# In-line checkweigher and sorter for small food pieces

**Who and why**
Seafood packers grade shrimp and similar pieces by hand. They need a conveyor checkweigher that weighs each piece on the move and sorts it by weight into bins.

**Volume:** 60 a year, to order.

**Weighing and sorting**
- Pieces of 10 g to 2 kg, up to 150 mm long and 100 mm wide, laid on by hand
- 120 pieces a minute; every belt runs at 50 m/min or more
- Weighing error within 1 g
- Gaps beside the weighing belt at most 6 mm
- Five weight classes, each with a bin of at least 5 litres
- At least 15 N available to move a piece off the belt

**Fit**
- Belt surfaces 700 to 900 mm above the floor
- Floor space 4,100 x 1,150 mm, with bins open for emptying and doors shut
- Total mass at most 220 kg
- Concrete floor, which may be drilled

**Supplies on site**
- 220 V, 50 Hz, single phase
- Compressed air at 6 bar

**Use and safety**
- Wet room, rinsed daily. Weighing-section belts, guards and bins come off without tools
- A hand leaning on the weighing belt with 200 N does no damage
- A 200 N push on the controls doesn't tip the machine
- An emergency stop halts all motion and releases the air; nothing restarts by itself
- Gaps at in-running points of the sorting belt at most 5 mm (EN 619)

**Maker**
- A stainless sheet-metal and welding shop
- No money for moulds or casting tools at this volume
- No machine for balancing rollers

---

## What 120 pieces a minute leaves for weighing

One piece arrives every 0.5 s. I choose 30 mm rollers at 600 rpm under a 1 mm belt: π x 31 mm x 600 = 58 m/min, or 974 mm/s. Pieces are then 487 mm apart.

The rollers can't be balanced, so each turn puts a ripple on the scale. Averaging over one whole turn, 0.1 s or 97 mm of travel, cancels it. That sets the belt length. The light beam stands 122 mm before the middle of the weighing belt and the far roller's axis 160 mm after it, a run of 282 mm. A 150 mm piece leaves 132 mm of clean travel. With axes 250 mm apart and the beam equally close to the first roller, only 62 mm would remain. The axes are therefore 320 mm apart, and the belt is 220 mm wide.

## Keeping shocks away from the scale

One gram is 0.01 N, while each sorting stroke throws about 160 N about. On a common frame those shocks would reach the scale, so weigher and sorter stand end to end on separate legs.

Both stands use the same hoop of 50 x 2 mm stainless tube, joined by 32 mm rails. The outfeed belt ends 58 mm above the sorting belt, so pieces drop across and nothing touches. This costs height on the sorter.

The cabinet could stand at the end of the line, but 556 mm more on a 3,640 mm machine exceeds the floor space. It goes behind the weigher on two arms, with the screen facing the operator. It overhangs the rear feet, so the feet must be anchored.

## One load cell under a whole conveyor

The weighing belt, its motor and its cradle hang on one 20 kg single-point cell. Four corner cells would have to be matched to each other. With a 2 kg piece the cell carries an estimated 9 kg, under half its rating.

A screw stops the free end after 0.4 mm. Four more wait 0.6 mm below the corners of a 10 mm aluminium saddle, for a hand that leans on one end. A clear acrylic hood keeps drafts off, and the motor cable hangs slack.

Infeed and outfeed use the same conveyor, on nuts that set them level with the weighing belt. The pitch is 357 mm and each belt is 352 mm long, which leaves 5 mm gaps.

## Belts that come out by hand

Each short conveyor has two 10 mm aluminium rails, a folded slide plate and two rollers. It sits on two shoulder screws and is held by two thumb screws. Tilted on the shoulder screws, it slackens its toothed belt and lifts out. The idler swings up on two arms and the flat belt slides off sideways; tension and tracking stay set.

## Getting a piece off the belt in half a second

A straight pusher must cross the 236 mm sorting belt and return. At 1 m/s that takes 0.47 s of the 0.5 s available, so it loses.

A swinging paddle turns the belt's own motion into the sideways push. It pivots 152 mm from the belt's centre line, outside the belt. A 45 mm air cylinder on a 60 mm crank turns it 2 x asin(22.5/60) = 44°. At 390 mm long, its tip reaches 123 mm past the centre line, beyond the belt's edge at 118 mm and 5 mm short of the rear fence. A 340 mm paddle would leave 30 mm of belt open.

The 20 mm cylinder pulls with 158 N at 6 bar. At the ends of the stroke its lever is 55.6 mm, so the tip gets 158 x 55.6/390 = 22.5 N before friction. A 2 kg piece needs about 8 N at a friction of 0.4.

Four paddles serve four classes; the fifth class is whatever runs on into the end bin.

A flat belt would wander under these side pushes. The sorting belt is a plastic modular belt, driven by 12-tooth sprockets on 25.4 mm pitch. At 186 rpm it runs at 0.305 m x 186 = 57 m/min. The gearmotor hangs under a shelf in the bed and drives by chain, one to one.

## Bins that shut by their own weight

A 42° chute forms the back of each bin. The bin hangs on two thumb screws, its floor lip resting on the chute. Tipped 40° by hand, it opens a gap of about 120 mm. Filled to the chute's top, a side bin holds about 355 cm² x 31 cm = 11 litres. Four thumb screws free bin and chute.

## Stopping, and staying stopped

Either channel of the emergency stop drops a safety relay. That cuts the motors and valves and vents the air through a dump valve. Only the reset button closes the relay again. A floor 4 mm under the sorting belt's tail keeps fingers out.

## Making sixty a year without moulds

- **Stainless 304 sheet**, 1.5 to 3 mm for most folded work: laser, press brake, TIG. Bends keep an inside radius of one thickness, and clinch nuts replace threads in thin sheet.
- **Hoops:** mandrel-bent at one radius of 100 mm. Rails are sawn and coped.
- **Shafts and rollers:** turned or ground from drawn stock, so outside diameters follow stock sizes.
- **Conveyor rails:** laser-cut aluminium with milled bearing seats, anodised.
- **Paddles:** routed from acetal plate. Wear strips are sawn polyethylene, the fence is laser-cut polypropylene.
- **Belt guards:** sintered PA12, which needs no mould.

Motors, belts, load cell, bearings, cylinders, valves, screen, switches and feet are bought, and their catalogue faces fix the holes around them.

## Order of assembly

1. Weld both stands, the weigher body, the bed with its boxes, and the cabinet.
2. Fit the feet and level; anchor them on site.
3. Bolt in the load cell and fit its stops; add cradles, motors and short conveyors, then set the stops' gaps with the empty weighing conveyor on the cell.
4. Fit the eye, guides and covers.
5. Equip the backplate, mount the cabinet, hang its door and place the hood.
6. Fit the sorter's cross bars, tail, gearmotor, wear strips, head shaft and chain, then close its belt.
7. Add valves and paddles, connect their cables and tubes, then add lids, chutes and bins.
8. Connect and test earth and air; calibrate.

## Check against the brief

- **Piece size and weight range:** met by the layout. The guides stand 147 mm apart and the weighing window takes pieces up to about 180 mm; longer ones need a longer belt.
- **120 a minute:** to be tested, above all with neighbouring pieces in different classes.
- **50 m/min:** met, 58 and 57.
- **Error within 1 g:** to be tested. It is 1/20,000 of the cell's rating, the hardest target here.
- **Gaps of 6 mm:** met, 5 as set. Taking up belt stretch moves an idler out by up to 3 mm, which narrows its gap to 2.
- **Five bins of 5 litres:** met, about 11.
- **15 N:** met, 22.5 before friction. The tip's 15 N takes 105 of the cylinder's 158 N, which leaves 53 N for friction and pressure loss.
- **Belt height:** met on the weigher at 728 mm; missed on the sorter at 670. Legs 40 mm longer on both stands must cure it.
- **Floor space:** met, about 3,670 x 1,030 mm with bins tipped.
- **Mass:** missed, an estimated 233 kg, 234 on longer legs. Thinner sheet must save 14 kg and what the sealed motors, switches and new guards add, first in the bed's side plates; their stiffness is then to be tested, and the machine weighed.
- **Supplies:** met. 550 W draws about 4 A at 220 V even at a power factor of 0.6, behind a 10 A breaker, and the paddle's force is reckoned at 6 bar.
- **Tool-free stripping:** met for the short belts, guides, covers, hood, chutes and bins; missed for the toothed-belt guards, which lift out with their conveyors but are screwed to them. They must move to the rear cover, which comes off by hand; it must shut the gaps above and below that let a hand in to the toothed belts, yet never touch the weighing conveyor. As an arm can reach those belts from the rear with the cover off, and from the front between the cradles, both covers also need switches that drop the safety relay. The sorting belt is washed in place.
- **Daily rinsing:** missed for the belt motors, to be tested for the rest. The belt motors rely on the covers around them, which come off for washing; motors sealed to IP65 must replace them. The photo eyes are listed without a rating; sealed ones must be specified.
- **Leaning hand:** to be tested with the stops set.
- **200 N push:** at the stop button, 1.37 m up on the longer legs, it lifts the nearer front foot with up to 405 N before the weight helps. The anchors must take this; the feet's ball joints are to be tested.
- **Emergency stop:** provided for; to be tested. One contactor cuts all the motors, and if it welds shut the stop button could halt them only through the board's command. The safety assessment must settle, before release, whether a second goes in series.
- **In-running gap:** met at the tail guard, 4 mm; the rest of the belt needs its safety assessment.

Other points stay open. The crank's flats have about 1° of play each way. If its clamp screw slips, the paddle's tip can use up the whole 5 mm to the fence, so the flats must fit more closely. The bed's sideways stiffness is unproven and must be worked out, the door's earth stud sits in 1.2 mm sheet and must be welded in, folded boxes need hand-welded corners, and cables run without a tray; clips must hold the 220 V ones off sheet edges.

## Toothed belts laid bare, motors left wet

None of the changes called for above is in the model that follows. All hold up its release, the belt guards, the covers' switches and the door's earth first.

design.py (build123d, millimetres) builds the pieces and their assembly, and ends with product, the parts list, where each made piece names the folder of its shop programs. Part 1 of 3:

FILE: design.py
"""In-line checkweigher with a four-paddle weight sorter. The product runs toward +x."""
from math import acos, asin, atan2, cos, degrees, hypot, radians, sin

from build123d import *


CUT = Mode.SUBTRACT
DOWN, FRONT, BACK, LEFT, RIGHT = Rot(180, 0, 0), Rot(90, 0, 0), Rot(-90, 0, 0), Rot(0, -90, 0), Rot(0, 90, 0)  # where a piece's z points
SIDES, ENDS, PAIR = (FRONT, BACK), (Rot(0, 0, 0), Rot(0, 0, 180)), (-1, 1)
THIN, SHEET, THICK = 1.5, 2, 3
SHAFT_PLAY = 0.04  # ground off stock bar
CLINCH, CLINCH_SHANK = {4: 5.4, 5: 6.4, 6: 8.7}, 0.9  # thread: hole for its self-clinching nut

# Stands
TUBE_D, TUBE_WALL, BEND_R, LEG_Y, LEG_H = 50, 2, 100, 266, 340
HOOP_X, HOOP_Z, SORTER_HOOP_X, SORTER_HOOP_Z = 430, 450, (570, 2630), 405
HOOPS = [(-HOOP_X, HOOP_Z), (HOOP_X, HOOP_Z), *[(x, SORTER_HOOP_Z) for x in SORTER_HOOP_X]]
TIE_D, TIE_WALL, TIE_DROP, UPPER_TIE_Z, COPE_DEPTH = 32, 1.5, 275, 266, 5
WEIGHER_SPAN, SORTER_SPAN = 2 * HOOP_X, SORTER_HOOP_X[1] - SORTER_HOOP_X[0]
PLUG_D, PLUG_RIM, PLUG_H = 45.6, 6, 24  # once levelled, each foot has its nut run up against the plug
LINK, LINK_Z, LINK_HOLES = (50, 25, 75), 213, 44

# Weigher body
BODY_X, BODY_Y, PANEL_Z, PANEL_FLANGE = 475, 219, (445, 679), 55
DECK_Y, DECK_FLANGE, DECK_FLANGE_X = 170, 42, 400
BASE_Z = HOOP_Z + TUBE_D / 2
DECK_Z = BASE_Z + THICK
COVER_Z, COVER_LIP, COVER_TAB = (448, 476, 722), 30, 85
KNOB_X, KNOB_Z = 442, (505, 656)
HOOD_X, HOOD_L, HOOD_Y, HOOD_H, HOOD_T, HOOD_R, HOOD_TAB_X = 130, 596, 206, 186, 5, 32, 240
GUIDE_Y, GUIDE_X, GUIDE_Z, GUIDE_FLARE, GUIDE_TAB_X = 75, (-540, -262), (730, 781), (52, 30), -437
BRACKET_Y, BRACKET_W, BRACKET_Z, BRACKET_SCREW_Z, GUIDE_SCREWS = 180, 44, (612, 729), 655, 9
POST_X, POST_Y, POST_T, POST_TOP, POST_SCREW, EYE_Z, EYE_SCREWS = -122, 178, 5, 786, (11, 145), 730, 10

# Short conveyors, about their middle at roller height
AXIS_Z, CONVEYOR_PITCH, ROLLER_X, ROLLER_D, ROLLER_L, CROWN, BELT_W = 712, 357, 160, 30, 234, (0.3, 50), 220
CONVEYORS = [Pos(i * CONVEYOR_PITCH, 0, AXIS_Z) for i in (-1, 0, 1)]
RAIL_Y, RAIL_T, RAIL_H, RAIL_SLOT, SLIDE_L = 120, 10, 28, (-3, 8), 276
SLIDE_SCREW_X, CLAMP_X, REST_X, REST_D, REST_SLOT = (-87, 13, 113), -52, 80, 8, 8.3  # a conveyor drops onto two shoulder screws and two hand clamps
JACK_BLOCK, JACK_X, JACK_SLOT, JACK_L = (55, 26, 10), -119, (-163, -137), 45  # the blocks are arms that swing the idler up, to free the belt
JACK_PIVOT, JACK_PIVOT_D, JACK_PIVOT_L = (-125, 7.5), 6, 12  # above the belt's pull, which so holds the idler down past centre
JACK_DETENT = (JACK_PIVOT[0], -JACK_PIVOT[1])  # a ball plunger clicks into the rail when the idler is down
BEARING_ID, BEARING_OD, BEARING_W = 10, 22, 6  # 6900, stainless and sealed
ROLLER_SEAT, ROLLER_JOURNAL, RAIL_SEAT, AXLE_JOURNAL = 21.99, 10.01, 22.01, 9.99  # the ring that turns is pressed, the one that stands slides
END_ROOM = 0.4  # at each end of a roller, for the scatter of the folded slide plate
STUB_D, STUB_FLAT, FLAT_L, AXLE_D, AXLE_END, TUBE_BORE, RAIL_BORE = 8, 3.5, 10, 12, 142, 20, 18
PULLEY_Y, PULLEY_D, PULLEY_L, PULLEY_SCREW = 132, 26, 20, 16.5  # HTD 3M, 28 teeth; 600 rpm gives 58 m/min
MOTOR_X, MOTOR_Z, MOTOR_TRAVEL = 70, -120, 6
MOTOR_W, MOTOR_SCREWS, MOTOR_PILOT, MOTOR_SHAFT = 57, 47.14, 38.1, 30  # NEMA 23 face
BELT_SLOPE = degrees(atan2(-MOTOR_Z, ROLLER_X - MOTOR_X))
BELT_GUARD_R, BELT_GUARD_L, BELT_GUARD_H, LUG_T, LUG_SCREWS = 19, 50, 26, 4, [Pos(-35, s * 6) for s in PAIR]
CRADLE_X, CRADLE_L, CRADLE_Y, CRADLE_FEET = 15, 190, RAIL_Y - SHEET - 0.2, (65, 90)  # its ears slip inside the slide plate
LEVEL_GAP, LEVEL_STUD = 16, 30  # infeed and outfeed stand between nuts on four studs each, and are set level with the weigh belt
CELL, CELL_END, CELL_SCREWS = (150, 25, 40), 59.4, 9.5  # usual single-point cell: M6 at 19 pitch, 6.1 from its ends
PLATE_T, SPACER_T, SADDLE_T, OVERLOAD_GAP = 8, 6, 10, 0.4  # the gap is set with the empty conveyor on the cell
CORNER_GAP, CORNER_L, CORNER_STOPS = 0.6, 80, [Pos(CRADLE_X + i * CRADLE_FEET[0], j * 75) for i in PAIR for j in PAIR]  # under the saddle
CELL_Z = DECK_Z + PLATE_T + SPACER_T
CRADLE_Z = CELL_Z + CELL[2] + SPACER_T + SADDLE_T
MOTOR_FACE = Pos(MOTOR_X, CRADLE_Y - THICK, MOTOR_Z) * BACK

# Cabinet, about the middle of its lower front edge
CABINET_X, CABINET_Y, CAB_W, CAB_D, CAB_H, CAB_LIP = 35, 342, 556, 188, 1005, 30
ARM, ARM_X, ARM_Y, ARM_BOLT_Y = 40, 225, (-55, 520), (35, 150)
BEAM_Y, BEAM_END = (ARM_Y[0] + ARM / 2, 135), HOOP_X - 18  # the arms hang under two beams between the hoops, clear of the scale's deck
CABINET = Pos(CABINET_X, CABINET_Y, HOOP_Z - ARM / 2)
SCREEN, SCREEN_BODY, SCREEN_GLASS, SCREEN_STUDS = Pos(-53, 0, 823) * FRONT, (240, 180), (236, 133), (262, 202)
STOP, PORT, ISOLATOR = [Pos(208, 0, z) * FRONT for z in (904, 825, 732)]
RESET = Pos(CAB_W / 2, 90, 825) * RIGHT  # on the wall that faces the sorter
PANEL_HOLE = 22.5  # for 22 mm panel devices, IEC 60947-5-1
BEACON, BEACON_SCREWS = Pos(-203, 88, CAB_H), 50
GLANDS, EARTH_STUDS, INLET = [Pos(x, 130, 0) for x in range(-160, 161, 40)], [Pos(x, 75, 0) for x in (-50, -160)], Pos(-100, 75, 0)
DOOR_W, DOOR_H, DOOR_D, DOOR_T, DOOR_GAP, SEAL, DOOR_EARTH = 532, 981, 20, 1.2, 4, (12, 6), Pos(190, -400)
DOOR = Pos(0, CAB_D + DOOR_GAP + DOOR_D, CAB_H / 2) * FRONT
HINGE_X, HINGE_Y, HINGE_Z, LOCKS = DOOR_W / 2 + 6, CAB_D + 12, (160, 845), [Pos(-222, v) for v in (-280, 280)]
CAM_Z, CAM_T, LOCK_FLATS, DOOR_SWING = DOOR_D + DOOR_GAP + THIN, 4, 20, 190
BOSS_D, BOSS_H, BOSS_THREAD, BACKPLATE, BOSSES = 16, 20, 11, (460, 540), (430, 510)
GEAR = Pos(0, THIN + BOSS_H + SHEET, 375) * Rot(90, 180, 0)  # face of the backplate, seen from the door
DIN_V, DIN_L, DIN_SCREWS, DUCT_V = (-170, 170), 400, 370, -75
BOARD, BOARD_AT, BOARD_LIFT = (140, 90), Pos(0, 30), 8
BOARD_SCREWS = [Pos(i * (BOARD[0] / 2 - 5), j * (BOARD[1] / 2 - 5)) for i in (-1, 0, 1) for j in PAIR]
PLUGS = {"power": (-57, -39, 2), "outputs": (-44, -39, 8), "bus": (12, -39, 3), "eye": (40, -39, 3), "cell": (48, 39, 7), "stop": (-36, 39, 2)}  # pin 1 and ways

# Sorter
BED_Y, BED_X, BED_Z, LOBE = 128, (480, 2743), (394, 658), ((2135, 394), (2255, 280), (2400, 222), (2598, 222))
MAT_PITCH, MAT_W, MAT_T, WHEEL_D, WHEEL_Y, SHAFT_D, SHAFT_Z = 25.4, 236, 10, 88, 80, 20, 616  # modular belt
TAIL_X, TAKE_UP, TAIL_D, TAIL_THREAD = 539, 10, 25, 20  # the belt's flat top starts under the nose of the outfeed belt
MAT_ROWS, WHEEL_TEETH = 181, 12
MAT_SPAN = (MAT_ROWS - WHEEL_TEETH) / 2 * MAT_PITCH
HEAD_X = TAIL_X + MAT_SPAN
TIE_BAR_D, TIE_BARS = 20, [(606, SHAFT_Z), (2270, 290)]  # they space the side plates at the tail and at the lobe
TAIL, HEAD = Pos(TAIL_X, 0, SHAFT_Z), Pos(HEAD_X, 0, SHAFT_Z)
INSIDE_Y = BED_Y - THICK
PADDLE_X, PADDLE_Y = [1202 + 455 * i for i in range(4)], -152
BAR_X, BAR_Z, BAR_T, BAR_SCREW_Z = (692, *[x + 104 for x in PADDLE_X[:3]], 2600), (596, 650), 12, (608, 628)
STRIP, STRIP_H, STRIP_X, STRIP_Y, STRIP_SINK = 20, 30, (590, 2620), (-95, 0, 95), 13.2
STRIP_TOP = SHAFT_Z + WHEEL_D / 2
SHOE, SHOE_R, SHOE_X = 30, 3, [x + 127 for x in PADDLE_X[:3]]  # square, so that the belt draws no finger in
RETURN_Z = SHAFT_Z - WHEEL_D / 2 - MAT_T
SHOE_Z = RETURN_Z - SHOE / 2
FENCE_X, FENCE_Z, FENCE_T, FENCE_SCREWS = (695, 2615), (636, 711), 6, [(755 + 450 * i, 646) for i in range(5)]
NIP_X, NIP_GAP, NIP_TOP, NIP_SCREWS = (BED_X[0] + 1, 590), 4, 592, [(495, 570), (573, 579)]  # gap to the belt within the 5 of EN 619
BED_EARTH = (660, 450)
CHAIN_SPAN, CHAIN_SLOPE, CHAIN_ROOT, CHAIN_Y, SHAFT_Y = 366.7, 57, 39.4, 158, (-150, 180)  # 92 links of 06B on 15 teeth
DRIVE_X, DRIVE_Z = HEAD_X - CHAIN_SPAN * cos(radians(CHAIN_SLOPE)), SHAFT_Z - CHAIN_SPAN * sin(radians(CHAIN_SLOPE))
DRIVE = Pos(DRIVE_X, BED_Y, DRIVE_Z) * Rot(0, -CHAIN_SLOPE, 0) * BACK  # x along the chain, z out of the rear plate
GEARBOX = Pos(DRIVE_X, INSIDE_Y - 2, DRIVE_Z) * BACK  # the gearmotor's face; it hangs by its base under a shelf
BASE_H, BASE_BOLTS, MOTOR_SHELF, CHAIN_TAKE_UP = 65, (90, 70), (170, 2 * INSIDE_Y, 8), 24  # 13 along the chain, more than two links
BASE = Pos(0, -BASE_H, -55) * FRONT
MOTOR_SHELF_AT = Pos(DRIVE_X, 0, DRIVE_Z + BASE_H)
FLANGE_BOLTS, GUARD, GUARD_X, GUARD_POSTS = 71, (464, 84, 57), 167, (110, 260)
KEY, KEY_L, KEYWAY_DEPTH, KEY_Y = 6, 20, 3.5, (-WHEEL_Y - 18, WHEEL_Y + 18, CHAIN_Y + 8)  # DIN 6885
MOTOR_COVER, MOTOR_COVER_SCREWS = (156, 176, 104), (100, 156)

# Boxes, paddles and bins
BOX, BOX_LIP, LID_SCREWS, GROMMET_X, GROMMET_D = (275, 166, 102), 20, (125, 72), 105, 20
VALVE_AT, DUMP_AT, VALVE_SCREWS = Pos(-20, -45), Pos(-20, 25), [Pos(s * 10, 0) for s in PAIR]
BOX_Z, BOX_OFFSET, AIR_SET_X, AIR_SET_SCREWS, BOX_MIDDLE = BED_Z[0] + BOX[1] / 2, 101, -35, 60, 52
BOX_X = [765, *[x - BOX_OFFSET for x in PADDLE_X]]
BOXES = [Pos(x, -BED_Y, BOX_Z) * FRONT for x in BOX_X]
STATIONS = [Pos(x, PADDLE_Y) for x in PADDLE_X]
PADDLE_L, PADDLE_H, PADDLE_HUB, PADDLE_TIP, PADDLE_Z = 390, 35, 36, 8, 673  # open, its tip lies past the far edge of the belt
HEEL_L, HEEL_ANGLE, HEEL_R = 68, -62, 20  # open, the heel leads on to the bin's downstream wall
SPINDLE_D, SPINDLE_FLATS, SPINDLE_THREAD, PIN_D, PIN_L = 16, 12, 16, 6, 35
SLEEVE_D, SLEEVE_BORE, BUSH_D, BUSH_L, BUSH_RIM = 25, 18, 20, 20, 3
CRANK_R, CRANK_T, CRANK_Z, STROKE, SHELF_Z, SHELF_T = 60, 8, 510.5, 45, 527, 6
BARREL_END, CYLINDER_L, RESTRICTORS = 53 + STROKE, 131 + 2 * STROKE, (22, 62 + STROKE)  # ISO 6432 cylinder, bore 20, eye to clevis pin with the rod out
CRANK_HUB, CRANK_EYE = 32, 10  # the eye takes a plain bearing 8 x 10 x 8
CLIP_D, CLIP_Z = 6, (-8.95, -8.2)  # groove for a DIN 6799 clip under the cylinder's eye and clevis
SLEEVE_Z = (CRANK_Z + CRANK_T / 2 + 0.5 + BUSH_RIM, PADDLE_Z - BUSH_RIM)
SWING = 2 * degrees(asin(STROKE / 2 / CRANK_R))
CRANK_PIN = Pos(STROKE / 2, -CRANK_R * cos(radians(SWING / 2)), CRANK_Z)
CYLINDER = CRANK_PIN * Pos(-CYLINDER_L, 0)
CRANK = Pos(0, 0, CRANK_Z) * Rot(0, 0, SWING / 2 - 90)
BIN_W, END_BIN_W, BIN_OFFSET, END_DROP, END_T = 316, 366, 178, 35, 6
BIN_SIDE, BIN_FOOT, BIN_FLOOR_SLOPE = [(-104, 735), (-302, 735), (-302, 505), (-294, 505), (-228, 456), (-104, 570)], 503, 30
BIN_PIVOT, BIN_SWING, BIN_PLAY, BIN_SHOULDER = Pos(0, -145, 615), 40, 1, 8  # a bin shuts on its chute by its weight, and is tipped by hand to empty it
BIN_STOP = Pos((BIN_PIVOT * Rot(-BIN_SWING, 0, 0) * Pos(0, BIN_SIDE[0][0] - BIN_PIVOT.position.Y + BIN_SHOULDER / 2, 75)).position)  # the chute's second screw meets the open bin's rear edge
CHEEK = [(0, 560), (0, 656), (-165, 656), (-165, 595), (-100, 560)]
CHUTE_TOP, CHUTE_FLANGE, CHUTE_L, CHUTE_SLOPE = BED_Z[1], 30, 305, 42
CHUTE_FLOOR = Plane(Pos(0, -SHEET / 2, CHUTE_TOP) * Rot(CHUTE_SLOPE, 0, 0))
CHUTE_EAR = [(-30, -SHEET), (-30, 24), (-100, 87), (-150, 87), (-290, 20), (-290, -SHEET)]  # along the floor and above it
BINS = [*[Pos(x - BIN_OFFSET, -BED_Y) for x in PADDLE_X], Pos(BED_X[1] + END_T, 0, -END_DROP) * Rot(0, 0, 90)]
BIN_WIDTHS = [BIN_W] * 4 + [END_BIN_W]


# Features that many pieces share
def strip(t, *points, r=None):
    """Section of folded sheet along a centre line; the inside radius is one thickness unless given."""
    with BuildSketch() as section:
        with BuildLine():
            FilletPolyline(*points, radius=(r or t) + t / 2)
        trace(line_width=t)
    return section.sketch


def block(x, y, z, mode=Mode.ADD):
    """A box between two values on each axis; a single value stands for plus and minus."""
    spans = [v if isinstance(v, tuple) else (-v, v) for v in (x, y, z)]
    with Locations(tuple((a + b) / 2 for a, b in spans)):
        Box(*[abs(b - a) for a, b in spans], mode=mode)


def rod(d, start, end, place=Pos(), mode=Mode.ADD):
    with Locations(place * Pos(0, 0, (start + end) / 2)):
        Cylinder(d / 2, abs(end - start), mode=mode)


def holes(d, places, depth=None):
    with Locations(*places):
        Hole(d / 2, depth)


def slots(d, travel, places, depth):
    """Slots along each place's x."""
    with BuildSketch() as outline:
        SlotCenterToCenter(travel, d)
    with Locations(*places):
        add(extrude(outline.sketch, depth, both=True, mode=Mode.PRIVATE), mode=CUT)


def grid(x, y):
    return [Pos(i * x / 2, j * y / 2) for i in PAIR for j in PAIR]


def turned(*profile):
    """A solid of revolution about z, from (radius, z) corners."""
    with BuildPart() as piece:
        with BuildSketch(Plane.XZ):
            Polygon(*profile, align=None)
        revolve(axis=Axis.Z)
    return piece.part


def lever(length, hub, tip):
    """Outline of two circles and their tangents, along x."""
    lean = acos((hub - tip) / 2 / length)
    a, b = (hub / 2 * cos(lean), hub / 2 * sin(lean)), (length + tip / 2 * cos(lean), tip / 2 * sin(lean))
    with BuildSketch() as outline:
        with BuildLine():
            ThreePointArc((a[0], -a[1]), (-hub / 2, 0), a)
            Line(a, b)
            ThreePointArc(b, (length + tip / 2, 0), (b[0], -b[1]))
            Line((b[0], -b[1]), (a[0], -a[1]))
        make_face()
    return outline.sketch


def pan(length, width, depth, t, lip=0):
    """A folded pan on z = 0, with return lips on its long walls if asked; the corners and their reliefs are welded shut."""
    a, b, rim = length / 2 - t / 2, width / 2 - t / 2, depth - t / 2
    half = [(width / 2 - lip, rim), (b, rim), (b, t / 2)] if lip else [(b, depth), (b, t / 2)]
    with BuildPart() as piece:
        with BuildSketch(Plane.XZ):
            add(strip(t, (-a, depth), (-a, t / 2), (a, t / 2), (a, depth)))
        extrude(amount=width / 2 - 2 * t, both=True)
        with BuildSketch(Plane.YZ):
            add(strip(t, *half, *[(-y, z) for y, z in half[::-1]]))
        extrude(amount=length / 2 - 2 * t, both=True)
        for s in PAIR:
            block((s * (a - t / 2), s * length / 2), b - t / 2 - 0.2, (3 * t, depth))
            block(a - t / 2 - 0.2, (s * (b - t / 2), s * width / 2), (3 * t, depth - 3 * t if lip else depth))
    return piece.part


# Stands
def make_leg_hoop():
    with BuildPart() as piece:
        with BuildLine(Plane.YZ):
            FilletPolyline((-LEG_Y, -LEG_H), (-LEG_Y, 0), (LEG_Y, 0), (LEG_Y, -LEG_H), radius=BEND_R)
        with BuildSketch(Pos(0, -LEG_Y, -LEG_H)):
            Circle(TUBE_D / 2)
            Circle(TUBE_D / 2 - TUBE_WALL, mode=CUT)
        sweep()
    return piece.part


def make_tie_rail(span=WEIGHER_SPAN):
    with BuildPart() as piece:
        end = span / 2 - TUBE_D / 2 + COPE_DEPTH
        rod(TIE_D, -end, end, RIGHT)
        rod(TIE_D - 2 * TIE_WALL, -end, end, RIGHT, CUT)
        holes(TUBE_D, [Pos(s * span / 2, 0) for s in PAIR])
        rod(3, -TIE_D, 0, mode=CUT)  # vent for welding
    return piece.part


def make_long_tie_rail():
    return make_tie_rail(SORTER_SPAN)


def make_leg_plug():
    with BuildPart() as piece:
        rod(TUBE_D, -PLUG_RIM, 0)
        rod(PLUG_D, 0, PLUG_H - PLUG_RIM)
        chamfer(piece.edges().sort_by(Axis.Z)[-1], 1)
        holes(16, [Pos()])  # M16
    return piece.part


def make_link_block():
    with BuildPart() as piece:
        Box(*LINK)
        holes(8, [Pos(0, 0, s * LINK_HOLES / 2) * FRONT for s in PAIR])  # M8, to tie on a neighbouring conveyor
    return piece.part


# Weigher body
def make_deck():
    y, z, web = DECK_Y - THICK / 2, DECK_Z - THICK / 2, DECK_Y - 2 * THICK
    with BuildPart() as piece:
        with BuildSketch(Plane.YZ):
            add(strip(THICK, (-y, DECK_Z - DECK_FLANGE), (-y, z), (y, z), (y, DECK_Z - DECK_FLANGE)))
        extrude(amount=DECK_FLANGE_X, both=True)
        block(BODY_X - THICK, web - THICK, (BASE_Z, DECK_Z))
        holes(9, CORNER_STOPS, DECK_Z)
        holes(6.6, [Pos(x, 0) for x in (-CELL_END - CELL_SCREWS, -CELL_END + CELL_SCREWS, CELL_END)], DECK_Z)
        holes(CLINCH[5], [Pos(POST_X + i * POST_SCREW[0], j * POST_SCREW[1]) for i in PAIR for j in PAIR], DECK_Z)
    return piece.part


def make_infeed_panel(outfeed=False):
    x, y, inner = THICK / 2 - BODY_X, BODY_Y - THICK / 2, PANEL_FLANGE - BODY_X
    face = lambda y, z: Pos(x, y, z) * RIGHT
    with BuildPart() as piece:
        with BuildSketch(Plane.XY.offset(PANEL_Z[0])):
            add(strip(THICK, (inner, -y), (x, -y), (x, y), (inner, y)))
        extrude(amount=PANEL_Z[1] - PANEL_Z[0])
        for s in PAIR:
            block(BODY_X, (s * (BODY_Y - 2.5 * THICK), s * BODY_Y), (0, BASE_Z), CUT)  # the flanges stop above the legs
        holes(CLINCH[6], [Pos(-KNOB_X, 0, z) * FRONT for z in KNOB_Z], BODY_Y)
        if outfeed:
            slots(40, 100, [face(-PULLEY_Y - 6, PANEL_Z[1])], THICK)  # room for the toothed belt
        else:
            slots(18, 44, [face(s * 128, PANEL_Z[1]) for s in PAIR], THICK)
            slots(5.5, 10, [face(117, 466), face(-65, 466)], THICK)
            holes(5.5, [face(178, 484), face(117, 504), face(45, 510), face(-8, 510)], THICK)
            holes(CLINCH[6], [face(s * BRACKET_Y, BRACKET_SCREW_Z) for s in PAIR], THICK)
    return piece.part


def make_outfeed_panel():
    return make_infeed_panel(outfeed=True)

def make_front_cover(hood_x=HOOD_X):
    y, top = -BODY_Y - SHEET / 2, COVER_Z[2] - SHEET / 2
    with BuildPart() as piece:
        with BuildSketch(Plane.YZ):
            add(strip(SHEET, (y, COVER_Z[0]), (y, top), (y + COVER_LIP - SHEET / 2, top)))
        extrude(amount=BODY_X, both=True)
        block(BODY_X - COVER_TAB, 2 * BODY_Y, (0, COVER_Z[1]), CUT)
        holes(56, [Pos(s * HOOP_X, y, HOOP_Z - 13) * FRONT for s in PAIR], SHEET)  # over the legs
        holes(10, [Pos(s * KNOB_X, y, z) * FRONT for s in PAIR for z in KNOB_Z], SHEET)  # wide, for the scatter of the welded body
        slots(HOOD_T + 1, 32, [Pos(hood_x + s * HOOD_TAB_X, HOOD_T / 2 - HOOD_Y, top) for s in PAIR], SHEET)
    return piece.part


def make_rear_cover():
    return make_front_cover(-HOOD_X)


def make_hood():
    y, top = HOOD_Y - HOOD_T / 2, HOOD_H - HOOD_T / 2
    with BuildPart() as piece:
        with BuildSketch(Plane.YZ):
            add(strip(HOOD_T, (-y, 0), (-y, top), (y, top), (y, 0), r=HOOD_R))
        extrude(amount=HOOD_L / 2, both=True)
        with Locations(*grid(2 * HOOD_TAB_X, 2 * y)):  # tongues that drop into the covers' lips
            block(15, HOOD_T / 2, (-10, 0))
    return piece.part


def make_front_guide():
    x, z, (flare, angle) = GUIDE_TAB_X, BRACKET_Z[1] + THICK / 2, GUIDE_FLARE
    tip = (GUIDE_X[0] - flare * cos(radians(angle)), -GUIDE_Y - flare * sin(radians(angle)))
    with BuildPart() as piece:
        with BuildSketch(Plane.XY.offset(GUIDE_Z[0])):
            add(strip(THICK, tip, (GUIDE_X[0], -GUIDE_Y), (GUIDE_X[1], -GUIDE_Y)))
        extrude(amount=GUIDE_Z[1] - GUIDE_Z[0])
        across = piece.edges().filter_by(lambda e: abs(e.length - THICK) < 0.01 and e.geom_type == GeomType.LINE).sort_by(Axis.X)
        fillet(across[:2] + across[-2:], 6)
        block((x - 31, x + 31), 2 * GUIDE_Y, (0, z + 2.5 * THICK), CUT)  # bend relief
        with BuildSketch(Plane.YZ.offset(x)):
            add(strip(THICK, (-GUIDE_Y, GUIDE_Z[1]), (-GUIDE_Y, z), (-BRACKET_Y - 55, z)))
        extrude(amount=28, both=True)
        fillet(piece.edges().filter_by(Axis.Z).group_by(Axis.Y)[0], 6)
        slots(5.5, 90, [Pos(x, 5 - BRACKET_Y, z) * Rot(0, 0, 90)], THICK)
    return piece.part


def make_rear_guide():
    return mirror(make_front_guide(), Plane.XZ)


def make_guide_bracket():
    x, top = -BODY_X - THICK / 2, BRACKET_Z[1] - THICK / 2
    with BuildPart() as piece:
        with BuildSketch(Plane.XZ):
            add(strip(THICK, (x, BRACKET_Z[0]), (x, top), (GUIDE_TAB_X + 25, top)))
        extrude(amount=BRACKET_W / 2, both=True)
        fillet(piece.edges().filter_by(Axis.X).group_by(Axis.Z)[0], 4)
        slots(6.6, 36, [Pos(x, 0, BRACKET_SCREW_Z - 8) * RIGHT], THICK)
        holes(CLINCH[5], [Pos(GUIDE_TAB_X, s * GUIDE_SCREWS, top) for s in PAIR], THICK)
    return piece.part


def make_eye_post():
    y, foot = POST_Y - POST_T / 2, DECK_Z + POST_T / 2
    with BuildPart() as piece:
        with BuildSketch(Plane.YZ):
            add(strip(POST_T, (POST_SCREW[1] - 12, foot), (y, foot), (y, POST_TOP)))
        extrude(amount=20, both=True)
        for s in PAIR:
            block((s * 7, s * 20), (0, POST_Y), (PANEL_Z[1], POST_TOP), CUT)
        fillet(piece.edges().filter_by(Axis.Y).group_by(Axis.Z)[-1], 5)
        slots(3.6, 66, [Pos(0, y, POST_TOP - 41) * BACK * Rot(0, 0, 90)], POST_T)
        holes(5.5, [Pos(s * POST_SCREW[0], POST_SCREW[1], foot) for s in PAIR], POST_T)
    return piece.part


def square_tube(start, end):
    """Along y."""
    with BuildPart() as piece:
        with BuildSketch(Plane.XZ.offset(-end)):
            RectangleRounded(ARM, ARM, 2 * SHEET)
            RectangleRounded(ARM - 2 * SHEET, ARM - 2 * SHEET, SHEET, mode=CUT)
        extrude(amount=end - start)
    return piece.part


def make_cabinet_beam():
    with BuildPart() as piece:
        add(square_tube(-BEAM_END, BEAM_END))
        holes(TUBE_D, [Pos(0, s * HOOP_X) * RIGHT for s in PAIR])
        rod(3, -ARM, 0, mode=CUT)  # vent for welding
    return piece.part


def make_cabinet_arm():
    with BuildPart() as piece:
        add(square_tube(*ARM_Y))
        holes(9, [Pos(0, CABINET_Y + y) for y in ARM_BOLT_Y])
        holes(14, [Pos(0, CABINET_Y + y, -ARM / 2) for y in ARM_BOLT_Y], 2 * SHEET)  # the screw's head passes the lower wall
    return piece.part


# Scale and short conveyors
def make_cell_plate():
    with BuildPart() as piece:
        with BuildSketch():
            RectangleRounded(180, 300, 8)
        extrude(amount=PLATE_T)
        holes(6.6, [Pos(-CELL_END + s * CELL_SCREWS, 0) for s in PAIR])
        holes(6, [Pos(CELL_END, 0)])  # M6, for the overload screw
        holes(8, CORNER_STOPS)  # M8
    return piece.part


def make_cell_spacer():
    with BuildPart() as piece:
        with BuildSketch():
            RectangleRounded(36, 44, 4)
        extrude(amount=SPACER_T)
        holes(6.6, [Pos(s * CELL_SCREWS, 0) for s in PAIR])
    return piece.part


def make_saddle():  # spreads the cell's hold over the floor of the weighing cradle
    with BuildPart() as piece:
        with BuildSketch():
            RectangleRounded(2 * CRADLE_FEET[0] + 30, 2 * CRADLE_FEET[1] + 30, 8)
        extrude(amount=-SADDLE_T)
        holes(6, grid(2 * CRADLE_FEET[0], 2 * CRADLE_FEET[1]))  # M6
        holes(6.6, [Pos(CELL_END - CRADLE_X + s * CELL_SCREWS, 0) for s in PAIR])
    return piece.part


def make_pedestal():
    y, top = CRADLE_FEET[1] + 25, CRADLE_Z - LEVEL_GAP - DECK_Z - THICK / 2
    with BuildPart() as piece:
        with BuildSketch(Plane.YZ):
            add(strip(THICK, (-y, 0), (-y, top), (y, top), (y, 0)))
        extrude(amount=CRADLE_FEET[0] + 15, both=True)
        holes(6, grid(2 * CRADLE_FEET[0], 2 * CRADLE_FEET[1]))
    return piece.part


def make_cradle():
    y, floor, ear = CRADLE_Y - THICK / 2, CRADLE_Z - AXIS_Z + THICK / 2, 9
    with BuildPart() as piece:
        with BuildSketch(Plane.YZ.offset(CRADLE_X)):
            add(strip(THICK, (-y, ear), (-y, floor), (y, floor), (y, ear)))
        extrude(amount=CRADLE_L / 2, both=True)
        with BuildSketch(Plane.XZ):  # two ears a side reach up inside the slide plate
            with Locations((CRADLE_X, 0)):
                Rectangle(CRADLE_L, 44)
            with Locations((CLAMP_X, 0), (REST_X, 0)):
                Rectangle(24, 44, mode=CUT)
            with Locations((CRADLE_X - 30, -90)):
                RectangleRounded(80, 90, 15)
        extrude(amount=CRADLE_Y, both=True, mode=CUT)
        holes(CLINCH[6], [Pos(x, 0) * FRONT for x in (CLAMP_X, REST_X)])
        holes(6.6, [Pos(CRADLE_X, 0, floor) * p for p in grid(2 * CRADLE_FEET[0], 2 * CRADLE_FEET[1])], THICK)
        holes(6.6, [Pos(CELL_END + s * CELL_SCREWS, 0, floor) for s in PAIR], THICK)
        slots(MOTOR_PILOT + 0.3, MOTOR_TRAVEL, [MOTOR_FACE * Rot(0, 0, 90)], 2 * THICK)  # the motor slides to tension its belt
        slots(4.5, MOTOR_TRAVEL, [MOTOR_FACE * p * Rot(0, 0, 90) for p in grid(MOTOR_SCREWS, MOTOR_SCREWS)], 2 * THICK)
    return piece.part


def make_slide_plate():
    y, top = RAIL_Y - SHEET / 2, ROLLER_D / 2 - SHEET / 2
    with BuildPart() as piece:
        with BuildSketch(Plane.YZ):
            add(strip(SHEET, (-y, -10), (-y, top), (y, top), (y, -10)))
        extrude(amount=SLIDE_L / 2, both=True)
        holes(4.5, [Pos(x, 0) * FRONT for x in SLIDE_SCREW_X])
        slots(9, 20, [Pos(x, 0, -10) * FRONT * Rot(0, 0, 90) for x in (CLAMP_X, REST_X)], RAIL_Y)
    return piece.part


def make_side_rail():
    with BuildPart() as piece:
        with BuildSketch():
            SlotCenterToCenter(2 * ROLLER_X, RAIL_H)
            with Locations((sum(RAIL_SLOT) / 2 - ROLLER_X, RAIL_H / 2)):  # the idler's stub swings down onto the floor of this notch
                RectangleRounded(RAIL_SLOT[1] - RAIL_SLOT[0] + STUB_D + 0.4, RAIL_H + STUB_D, STUB_D / 2, mode=CUT)
            with Locations(*[(x, d / 2 - RAIL_H / 2) for x, d in ((CLAMP_X, 6), (REST_X, REST_D))]):  # open below; their ends lie on the screws
                SlotOverall(RAIL_H, REST_SLOT, rotation=90, mode=CUT)
        extrude(amount=RAIL_T)
        holes(RAIL_SEAT, [Pos(ROLLER_X, 0)], BEARING_W + END_ROOM)
        holes(RAIL_BORE, [Pos(ROLLER_X, 0)])
        holes(4.5, [Pos(x, 0) for x in SLIDE_SCREW_X])
        holes(5, [Pos(*JACK_PIVOT)])  # M5
        holes(2, [Pos(*JACK_DETENT)])
    return piece.part


def make_rear_rail():
    with BuildPart() as piece:
        add(make_side_rail().mirror(Plane.XZ))
        holes(3, [Pos(ROLLER_X, 0) * p for p in LUG_SCREWS])  # M3
    return piece.part


def make_jack_block():
    with BuildPart() as piece:
        with BuildSketch(Pos(JACK_X - JACK_BLOCK[0] / 2, 0)):
            RectangleRounded(*JACK_BLOCK[:2], 4)
        extrude(amount=JACK_BLOCK[2] / 2, both=True)
        slots(STUB_D + 0.3, JACK_SLOT[1] - JACK_SLOT[0], [Pos(sum(JACK_SLOT) / 2, 0)], JACK_BLOCK[2])
        holes(JACK_PIVOT_D + 0.1, [Pos(*JACK_PIVOT)])
        holes(5, [Pos(*JACK_DETENT)])  # M5
        holes(4, [Pos(JACK_X, 0) * RIGHT], JACK_X - JACK_SLOT[1])  # M4
    return piece.part


def make_belt_guard():  # over the roller's pulley, open toward the motor
    with BuildPart() as piece:
        with BuildSketch(Pos(-21, 0)):
            RectangleRounded(42, 22, 4)
        extrude(amount=LUG_T)
        for wall, mode in ((0, Mode.ADD), (SHEET, CUT)):
            with BuildSketch(Rot(0, 0, 180 - BELT_SLOPE)):
                Circle(BELT_GUARD_R - wall)
                Rectangle(BELT_GUARD_L, 2 * (BELT_GUARD_R - wall), align=(Align.MIN, Align.CENTER))
            extrude(amount=BELT_GUARD_H - wall, mode=mode)
        holes(3.4, LUG_SCREWS)
    return piece.part


def crown():
    r, end = ROLLER_D / 2, ROLLER_L / 2
    return [(r - CROWN[0], -end), (r, CROWN[1] - end), (r, end - CROWN[1]), (r - CROWN[0], end)]


def make_drive_roller():
    seat, end, tip = ROLLER_JOURNAL / 2, RAIL_Y + BEARING_W + 1, PULLEY_Y + PULLEY_L
    with BuildPart() as piece:
        add(turned((0, -end), (seat - 0.5, -end), (seat, 0.5 - end), (seat, -RAIL_Y), (6.5, -RAIL_Y), (6.5, -ROLLER_L / 2), *crown(),
                   (6.5, ROLLER_L / 2), (6.5, RAIL_Y), (seat, RAIL_Y), (seat, end), (STUB_D / 2, end + 1), (STUB_D / 2, tip - 0.5), (STUB_D / 2 - 0.5, tip), (0, tip)))
        block((STUB_FLAT, STUB_D), STUB_D, (tip - FLAT_L, tip), CUT)  # flat for the pulley's set screw
    return piece.part


def make_idler_roller():
    seat, end = ROLLER_SEAT / 2, ROLLER_L / 2
    bore = [(seat + 0.3, end), (seat, end - 0.6), (seat, end - BEARING_W), (TUBE_BORE / 2, end - BEARING_W)]  # lead-in and seat
    return turned(*crown(), *bore, *[(r, -z) for r, z in bore[::-1]])


def make_idler_axle():
    seat, stub, inner, outer = AXLE_JOURNAL / 2, STUB_D / 2, ROLLER_L / 2 - BEARING_W - END_ROOM / 2, RAIL_Y - END_ROOM
    half = [(AXLE_D / 2, inner), (seat, inner), (seat, outer - 0.3), (seat - 0.3, outer), (stub, outer), (stub, AXLE_END - 0.5), (stub - 0.5, AXLE_END), (0, AXLE_END)]
    return turned(*[(r, -z) for r, z in half[::-1]], *half)


# Cabinet
def make_cabinet_shell():
    x, back, lip = CAB_W / 2 - THIN / 2, CAB_D - THIN / 2, CAB_W / 2 - CAB_LIP
    with BuildPart() as piece:
        with BuildSketch():
            add(strip(THIN, (-lip, back), (-x, back), (-x, THIN / 2), (x, THIN / 2), (x, back), (lip, back)))
        extrude(amount=CAB_H)
        with BuildSketch(SCREEN):
            RectangleRounded(SCREEN_BODY[0] + 2, SCREEN_BODY[1] + 2, 1)
        extrude(amount=-THIN, mode=CUT)
        holes(4.5, [SCREEN * p for p in grid(*SCREEN_STUDS)], THIN)
        holes(PANEL_HOLE, [STOP, PORT, ISOLATOR, RESET], THIN)
        with BuildSketch(ISOLATOR * Pos(0, PANEL_HOLE / 2)):  # keyway
            Rectangle(3.2, 3.6)
        extrude(amount=-THIN, mode=CUT)
    return piece.part


def cabinet_cap():
    """Roof or floor, outer face on z = 0; it is welded into the shell all round, reliefs too, and its lip completes the door's frame."""
    x, back = CAB_W / 2 - THIN - 0.05, CAB_D - SHEET / 2
    with BuildPart() as piece:
        block(x, (THIN + 0.05, CAB_D - THIN - 0.05), (0, SHEET))
        fillet(piece.edges().filter_by(Axis.Z), THIN)
        block(CAB_W / 2 - CAB_LIP + SHEET, (CAB_D - 2.5 * SHEET, CAB_D), SHEET, CUT)
        with BuildSketch(Plane.YZ):
            add(strip(SHEET, (CAB_D / 2, SHEET / 2), (back, SHEET / 2), (back, CAB_LIP)))
        extrude(amount=CAB_W / 2 - CAB_LIP - 0.05, both=True)
    return piece.part


def make_cabinet_roof():
    with BuildPart() as piece:
        add(Pos(0, 0, CAB_H) * Rot(0, 180, 0) * cabinet_cap())
        holes(CLINCH[4], [BEACON * p for p in grid(BEACON_SCREWS, BEACON_SCREWS)], SHEET)
        holes(GROMMET_D, [BEACON], SHEET)
    return piece.part


def make_cabinet_floor():
    with BuildPart() as piece:
        add(cabinet_cap())
        holes(9, [Pos(s * ARM_X, y) for s in PAIR for y in ARM_BOLT_Y], SHEET)
        holes(16.4, GLANDS, SHEET)
        holes(6, EARTH_STUDS, SHEET)
        holes(PANEL_HOLE, [INLET], SHEET)
    return piece.part


def make_door():
    with BuildPart() as piece:
        add(pan(DOOR_W, DOOR_H, DOOR_D, DOOR_T))
        with BuildSketch(*LOCKS):
            Circle(PANEL_HOLE / 2)
            Rectangle(LOCK_FLATS + 0.3, PANEL_HOLE + 1, mode=Mode.INTERSECT)
        extrude(amount=DOOR_T, mode=CUT)
        holes(6, [DOOR_EARTH], DOOR_T)
    return piece.part


def make_weld_boss():
    with BuildPart() as piece:
        rod(BOSS_D, 0, BOSS_H)
        rod(6, BOSS_H - BOSS_THREAD, BOSS_H, mode=CUT)  # M6
    return piece.part


def make_backplate():
    with BuildPart() as piece:
        with BuildSketch():
            RectangleRounded(*BACKPLATE, 6)
        extrude(amount=-SHEET)
        holes(6.6, grid(*BOSSES))
        holes(CLINCH[4], [Pos(s * DIN_SCREWS / 2, v) for s in PAIR for v in (*DIN_V, DUCT_V)])
        holes(4.2, [BOARD_AT * p for p in BOARD_SCREWS])
    return piece.part


def make_weighing_board():
    with BuildPart() as piece:
        block(BOARD[0] / 2, BOARD[1] / 2, (0, 1.6))
        holes(3.2, BOARD_SCREWS)
    return piece.part


# Sorter bed: the side plates are drawn with the product's x and z as their x and y
def side_plate():
    with BuildPart() as piece:
        with BuildSketch() as outline:
            with BuildLine():
                Polyline(LOBE[2], LOBE[3], (LOBE[3][0], BED_Z[0]), (BED_X[1], BED_Z[0]), (BED_X[1], BED_Z[1]), (BED_X[0], BED_Z[1]), (BED_X[0], BED_Z[0]), LOBE[0])
                ThreePointArc(*LOBE[:3])
            make_face()
            fillet(outline.vertices().group_by(Axis.X)[0], 8)
        extrude(amount=THICK)
        slots(TUBE_D + 0.4, 20, [Pos(x, SORTER_HOOP_Z - 10.2) * Rot(0, 0, 90) for x in SORTER_HOOP_X], THICK)
        slots(11, TAKE_UP, [Pos(TAIL_X, SHAFT_Z)], THICK)
        holes(11, [Pos(*p) for p in TIE_BARS])
        slots(SHAFT_D + 2, 60, [Pos(HEAD_X, SHAFT_Z + 30) * Rot(0, 0, 90)], THICK)  # the head shaft drops in
        holes(6.6, [*[Pos(x, z) for x in BAR_X for z in BAR_SCREW_Z], *[Pos(x, SHOE_Z) for x in SHOE_X]])
        holes(9, [Pos(HEAD_X + s * FLANGE_BOLTS / 2, SHAFT_Z) for s in PAIR])
        holes(5.5, [Pos(*p) for p in NIP_SCREWS])
    return piece.part


def make_front_plate():
    with BuildPart() as piece:
        add(side_plate())
        with BuildSketch(Pos(DRIVE_X, DRIVE_Z - 40)):  # the gearmotor is lifted in from below
            RectangleRounded(140, 200, 20)
        extrude(amount=THICK, mode=CUT)
        holes(4.5, [Pos(DRIVE_X, DRIVE_Z) * p for p in grid(*MOTOR_COVER_SCREWS[::-1])])
        valves = [*[Pos(x, BOX_Z) * VALVE_AT for x in BOX_X], Pos(BOX_X[0], BOX_Z) * DUMP_AT]
        holes(CLINCH[4], [valve * p for valve in valves for p in VALVE_SCREWS])
    return piece.part


def make_rear_plate():
    drive = Pos(DRIVE_X, DRIVE_Z) * Rot(0, 0, CHAIN_SLOPE)
    with BuildPart() as piece:
        add(side_plate())
        slots(30, CHAIN_TAKE_UP, [Pos(DRIVE_X, DRIVE_Z)], THICK)
        holes(CLINCH[6], [*[drive * Pos(x, 0) for x in GUARD_POSTS], *[Pos(*p) for p in FENCE_SCREWS]])
        holes(6, [Pos(*BED_EARTH)])
    return piece.part

def make_motor_shelf():  # welded between the side plates; the gearmotor slides in its slots to tension the chain
    with BuildPart() as piece:
        block(MOTOR_SHELF[0] / 2, MOTOR_SHELF[1] / 2, (0, MOTOR_SHELF[2]))
        slots(9, CHAIN_TAKE_UP, [MOTOR_SHELF_AT.inverse() * GEARBOX * BASE * p for p in grid(*BASE_BOLTS)], MOTOR_SHELF[2])
    return piece.part


def make_end_plate():
    (_, low), (_, high) = CHEEK[:2]
    with BuildPart() as piece:
        with BuildSketch(Pos(0, (low + high) / 2 - END_DROP)):
            RectangleRounded(END_BIN_W + 8, high - low, 4)
        extrude(amount=END_T)
    return piece.part


def make_tie_bar():
    with BuildPart() as piece:
        rod(TIE_BAR_D, -INSIDE_Y, INSIDE_Y)
        holes(10, [Pos(0, 0, s * INSIDE_Y) for s in PAIR], TAIL_THREAD)  # M10
    return piece.part


def make_cross_bar():
    with BuildPart() as piece:
        block(BAR_T / 2, INSIDE_Y, BAR_Z)
        for y in STRIP_Y:
            block(BAR_T, (y - STRIP / 2 - 0.25, y + STRIP / 2 + 0.25), (STRIP_TOP - STRIP_H, STRIP_TOP), CUT)
        holes(5, [Pos(0, y, STRIP_TOP - STRIP_H) for y in STRIP_Y], 12)  # M5
        holes(6, [Pos(0, s * INSIDE_Y, z) * FRONT for s in PAIR for z in BAR_SCREW_Z], 12)  # M6
    return piece.part


def make_wear_strip():  # screwed at its first cross bar only, so that it can grow
    with BuildPart() as piece:
        with BuildSketch(Plane.XZ):  # the belt runs up a ramp
            Polygon((STRIP_X[0], -STRIP_H), (STRIP_X[1], -STRIP_H), (STRIP_X[1], 0), (STRIP_X[0] + STRIP_H, 0), align=None)
        extrude(amount=STRIP / 2, both=True)
        with Locations((BAR_X[0], 0)):
            CounterSinkHole(2.75, STRIP_SINK / 2, counter_sink_angle=90)
    return piece.part


def make_return_shoe():
    with BuildPart() as piece:
        with BuildSketch():
            RectangleRounded(SHOE, SHOE, SHOE_R)
        extrude(amount=INSIDE_Y, both=True)
        holes(6, [Pos(0, 0, s * INSIDE_Y) for s in PAIR], 20)  # M6
    return piece.part


def make_rear_fence():
    with BuildPart() as piece:
        with BuildSketch(Pos(sum(FENCE_X) / 2, sum(FENCE_Z) / 2)):
            RectangleRounded(FENCE_X[1] - FENCE_X[0], FENCE_Z[1] - FENCE_Z[0], 8)
        extrude(amount=FENCE_T)
        slots(6.6, 10, [Pos(*p) for p in FENCE_SCREWS], FENCE_T)
    return piece.part


def make_nip_guard():  # a floor close under the belt, up to the weigher's panel
    y, floor = INSIDE_Y - SHEET / 2, RETURN_Z - NIP_GAP - SHEET / 2
    with BuildPart() as piece:
        with BuildSketch(Plane.YZ.offset(NIP_X[0])):
            add(strip(SHEET, (-y, NIP_TOP), (-y, floor), (y, floor), (y, NIP_TOP)))
        extrude(amount=NIP_X[1] - NIP_X[0])
        holes(CLINCH[5], [Pos(x, 0, z) * FRONT for x, z in NIP_SCREWS])
    return piece.part


def make_tail_axle():
    with BuildPart() as piece:
        rod(SHAFT_D - 0.15, -INSIDE_Y, INSIDE_Y)
        rod(TAIL_D, 15.3 - WHEEL_Y, WHEEL_Y - 15.3)
        holes(10, [Pos(0, 0, s * INSIDE_Y) for s in PAIR], TAIL_THREAD)  # M10
    return piece.part


def make_head_shaft():
    with BuildPart() as piece:
        rod(SHAFT_D - SHAFT_PLAY, *SHAFT_Y)
        slots(KEY, KEY_L - KEY, [Pos(SHAFT_D / 2, 0, y) * RIGHT for y in KEY_Y], KEYWAY_DEPTH)
    return piece.part


def make_chain_guard():
    with BuildPart() as piece:
        add(pan(*GUARD[:2], GUARD[2] - 1, SHEET))
        holes(6.6, [Pos(x - GUARD_X, 0) for x in GUARD_POSTS])
    return piece.part


def make_motor_cover():
    with BuildPart() as piece:
        add(pan(*MOTOR_COVER, SHEET, BOX_LIP))
        holes(CLINCH[4], [Pos(0, 0, MOTOR_COVER[2]) * p for p in grid(*MOTOR_COVER_SCREWS)], SHEET)
        slots(6, 100, [Pos(MOTOR_COVER[0] / 2, 0, z) * RIGHT * Rot(0, 0, 90) for z in range(24, 85, 15)], SHEET)  # cooling air from below
    return piece.part


# Boxes and paddles
def lid_screws():
    return [Pos(i * LID_SCREWS[0], j * LID_SCREWS[1]) for i in (-1, 0, 1) for j in PAIR]


def under_box(x):
    return Pos(x, -BOX[1] / 2, BOX_MIDDLE) * BACK


def make_junction_box(valves=(VALVE_AT, DUMP_AT)):  # drained, not sealed: what it holds is sealed by itself
    with BuildPart() as piece:
        add(pan(*BOX, SHEET, BOX_LIP))
        holes(CLINCH[4], [Pos(0, 0, BOX[2]) * p for p in lid_screws()], SHEET)
        holes(5.5, [valve * p for valve in valves for p in VALVE_SCREWS], SHEET)
        holes(GROMMET_D, [under_box(s * GROMMET_X) for s in PAIR], SHEET)
        holes(5.5, [under_box(AIR_SET_X + s * AIR_SET_SCREWS / 2) for s in PAIR], SHEET)  # drains, or screws of the air set
    return piece.part


def make_actuator_box():
    with BuildPart() as piece:
        add(make_junction_box([VALVE_AT]))
        holes(SLEEVE_D + 0.3, [Pos(BOX_OFFSET, BOX[1] / 2, -BED_Y - PADDLE_Y) * BACK], SHEET)
    return piece.part


def make_box_lid():
    with BuildPart() as piece:
        with BuildSketch():
            RectangleRounded(*BOX[:2], 4)
        extrude(amount=SHEET)
        holes(4.5, lid_screws())
    return piece.part


def make_shelf():  # carries the sleeve's foot and the cylinder's pivot
    back, (x, y, _) = -BED_Y - SHEET - PADDLE_Y, CYLINDER.position
    with BuildPart() as piece:
        with BuildSketch():
            Polygon((25, back), (x - 14, back), (x - 14, y - 13), (x + 14, y - 13), (x + 45, -22), (25, -22), align=None)
        extrude(amount=SHELF_T)
        holes(SLEEVE_D + 0.3, [Pos()])
        holes(10.2, [Pos(x, y)])
    return piece.part


def clip_end():
    return [(0, -12), (3.45, -12), (3.95, -11.5), (3.95, CLIP_Z[0]), (CLIP_D / 2, CLIP_Z[0]), (CLIP_D / 2, CLIP_Z[1]), (3.95, CLIP_Z[1])]


def make_pivot_post():  # about the cylinder's axis
    shelf = SHELF_Z - CRANK_Z
    return turned(*clip_end(), (3.95, 8.3), (8, 8.3), (8, shelf), (5, shelf), (5, shelf + SHELF_T), (0, shelf + SHELF_T))


def make_sleeve():
    with BuildPart() as piece:
        rod(SLEEVE_D, *SLEEVE_Z)
        rod(SLEEVE_BORE, *SLEEVE_Z, mode=CUT)
        holes(BUSH_D, [Pos(0, 0, z) for z in SLEEVE_Z], BUSH_L + 1)
    return piece.part


def make_bush():  # paddle and crank keep its rim against the sleeve
    seat, bore = BUSH_D / 2 + 0.045, SPINDLE_D / 2 + 0.1
    return turned((bore, -BUSH_L), (seat - 0.4, -BUSH_L), (seat, 1 - BUSH_L), (seat, 0), (SLEEVE_D / 2, 0), (SLEEVE_D / 2, BUSH_RIM), (bore, BUSH_RIM))


def make_spindle():
    foot, shoulder = CRANK_Z - CRANK_T / 2 + 0.5, CRANK_Z + CRANK_T / 2  # a screw from below draws the crank against the shoulder
    with BuildPart() as piece:
        rod(SPINDLE_D - SHAFT_PLAY, foot, PADDLE_Z + PADDLE_H)
        for s in PAIR:
            block(SPINDLE_D, (s * SPINDLE_FLATS / 2, s * SPINDLE_D), (foot, shoulder), CUT)
        holes(6, [Pos(0, 0, foot)], SPINDLE_THREAD)  # M6
        holes(PIN_D, [Pos(0, 0, PADDLE_Z + PADDLE_H / 2) * FRONT], SPINDLE_D)
    return piece.part


def make_crank():
    with BuildPart() as piece:
        with BuildSketch():
            add(lever(CRANK_R, CRANK_HUB, 18))
        extrude(amount=CRANK_T / 2, both=True)
        with BuildSketch(Rot(0, 0, 90 - SWING / 2)):  # on the spindle's flats
            Circle(SPINDLE_D / 2 + 0.1)
            Rectangle(2 * SPINDLE_D, SPINDLE_FLATS + 0.2, mode=Mode.INTERSECT)
        extrude(amount=CRANK_T, both=True, mode=CUT)
        holes(CRANK_EYE, [Pos(CRANK_R, 0)])
    return piece.part


def make_paddle():
    with BuildPart() as piece:
        with BuildSketch() as outline:
            add(lever(PADDLE_L, PADDLE_HUB, PADDLE_TIP), rotation=180)
            add(lever(HEEL_L, PADDLE_HUB, PADDLE_TIP), rotation=HEEL_ANGLE)
            fillet(outline.vertices().sort_by_distance((0, -PADDLE_HUB / 2))[0], HEEL_R)
        extrude(amount=PADDLE_H)
        holes(SPINDLE_D, [Pos()])
        holes(PIN_D, [Pos(0, 0, PADDLE_H / 2) * FRONT])
    return piece.part


# Bins, about the middle of the face that they hang on
def cheek_face(width):
    """From the middle of a bin to the outer face of a cheek."""
    return width / 2 - THIN - BIN_PLAY


def make_cheek():
    with BuildPart() as piece:
        with BuildSketch(Plane.YZ) as outline:
            Polygon(*CHEEK, align=None)
            fillet(outline.vertices().group_by(Axis.X)[0], 8)
        extrude(amount=THICK / 2, both=True)
        holes(5.5, [BIN_PIVOT * RIGHT, BIN_STOP * RIGHT])
    return piece.part


def make_chute(width=BIN_W):  # hand screws hold its ears between the cheeks, so that it comes out for washing and to reach the lid behind
    half = cheek_face(width) - THICK
    apex, end = CHUTE_FLOOR.origin, CHUTE_FLOOR.from_local_coords((0, -CHUTE_L))
    with BuildPart() as piece:
        with BuildSketch(CHUTE_FLOOR.location * FRONT):
            add(strip(SHEET, *[(s * (half - SHEET / 2), z) for s, z in ((-1, 100), (-1, 0), (1, 0), (1, 100))]))
        extrude(amount=CHUTE_L)
        with BuildSketch(CHUTE_FLOOR.location * Plane.YZ.location):
            Polygon(*CHUTE_EAR, align=None)
        extrude(amount=width, both=True, mode=Mode.INTERSECT)
        with BuildSketch(Plane.YZ):
            add(strip(SHEET, (apex.Y, CHUTE_TOP - CHUTE_FLANGE), (apex.Y, apex.Z), (end.Y, end.Z)))
        extrude(amount=half - 2.5 * SHEET, both=True)
        holes(CLINCH[5], [BIN_PIVOT * RIGHT, BIN_STOP * RIGHT])
    return piece.part


def make_end_chute():
    return make_chute(END_BIN_W)


def make_bin(width=BIN_W, corner=18):
    x, (front, top) = width / 2 - THIN / 2, BIN_SIDE[1]
    y, fall, vee = front + THIN / 2, radians(BIN_FLOOR_SLOPE), radians(BIN_FLOOR_SLOPE + CHUTE_SLOPE)
    floor = (CHUTE_FLOOR.to_local_coords(Vector(0, y, BIN_FOOT)).Z - SHEET / 2 - THIN / 2 * cos(vee)) / sin(vee)  # its lip lies on the chute
    with BuildPart() as piece:
        with BuildSketch():
            add(strip(THIN, (-x, 0), (-x, y), (x, y), (x, 0)))
        extrude(amount=top)
        with BuildSketch(Plane.YZ) as side:
            Polygon(*BIN_SIDE, align=None)
            fillet(side.vertices().sort_by_distance(BIN_SIDE[0])[0], corner)
        extrude(amount=width, both=True, mode=Mode.INTERSECT)
        with BuildSketch(Plane.YZ):
            add(strip(THIN, (y, top), (y, BIN_FOOT), (y + floor * cos(fall), BIN_FOOT - floor * sin(fall))))
        extrude(amount=width / 2 - 2.5 * THIN, both=True)
        holes(BIN_SHOULDER + 0.3, [BIN_PIVOT * RIGHT])
    return piece.part


def make_end_bin():
    return make_bin(END_BIN_W, 2)


# Standard parts
def hexagon(flats, start, end, place=Pos(), mode=Mode.ADD):
    with BuildSketch(Plane.XY.offset(start)) as outline:
        RegularPolygon(flats / 2, 6, major_radius=False)
    add(place * extrude(outline.sketch, end - start, mode=Mode.PRIVATE), mode=mode)


def cap_screw(d, length):
    head, key = {3: (5.5, 2.5), 4: (7, 3), 5: (8.5, 4), 6: (10, 5), 8: (13, 6), 10: (16, 8)}[d]
    with BuildPart() as piece:
        rod(d, -length, 0)
        rod(head, 0, d)
        hexagon(key, 0.45 * d, d, mode=CUT)
    return piece.part


def button_screw(d, length):
    head, high, key = {4: (7.6, 2.2, 2.5), 5: (9.5, 2.75, 3), 6: (10.5, 3.3, 4)}[d]
    with BuildPart() as piece:
        add(turned((0, -length), (d / 2, -length), (d / 2, 0), (head / 2, 0), (0.45 * head, 0.4 * high), (0.25 * head, high), (0, high)))
        hexagon(key, 0.4 * high, high, mode=CUT)
    return piece.part


def hex_bolt(d, length):
    flats, high = {4: (7, 2.8), 6: (10, 4), 8: (13, 5.3)}[d]
    with BuildPart() as piece:
        rod(d, -length, 0)
        hexagon(flats, 0, high)
    return piece.part


def shoulder_screw(d, length):  # ISO 7379; the shoulder stands on z = 0
    thread, reach, head, high, key = {6: (5, 9.5, 10, 4.5, 3), 8: (6, 11, 13, 5.5, 4)}[d]
    with BuildPart() as piece:
        rod(thread, -reach, 0)
        rod(d, 0, length)
        rod(head, length, length + high)
        hexagon(key, length + 0.4 * high, length + high, mode=CUT)
    return piece.part


def knurled_screw(d, length, shoulder=0):
    with BuildPart() as piece:
        rod(16, shoulder, shoulder + 8)
        chamfer(piece.edges().filter_by(GeomType.CIRCLE), 0.5)
        rod(d, -length, 0)
        rod(BIN_SHOULDER, 0, shoulder + 1)
    return piece.part


def make_ball_plunger():
    with BuildPart() as piece:
        add(cap_screw(5, 11.5))
        with Locations((0, 0, -10.85)):
            Sphere(1.5)
    return piece.part
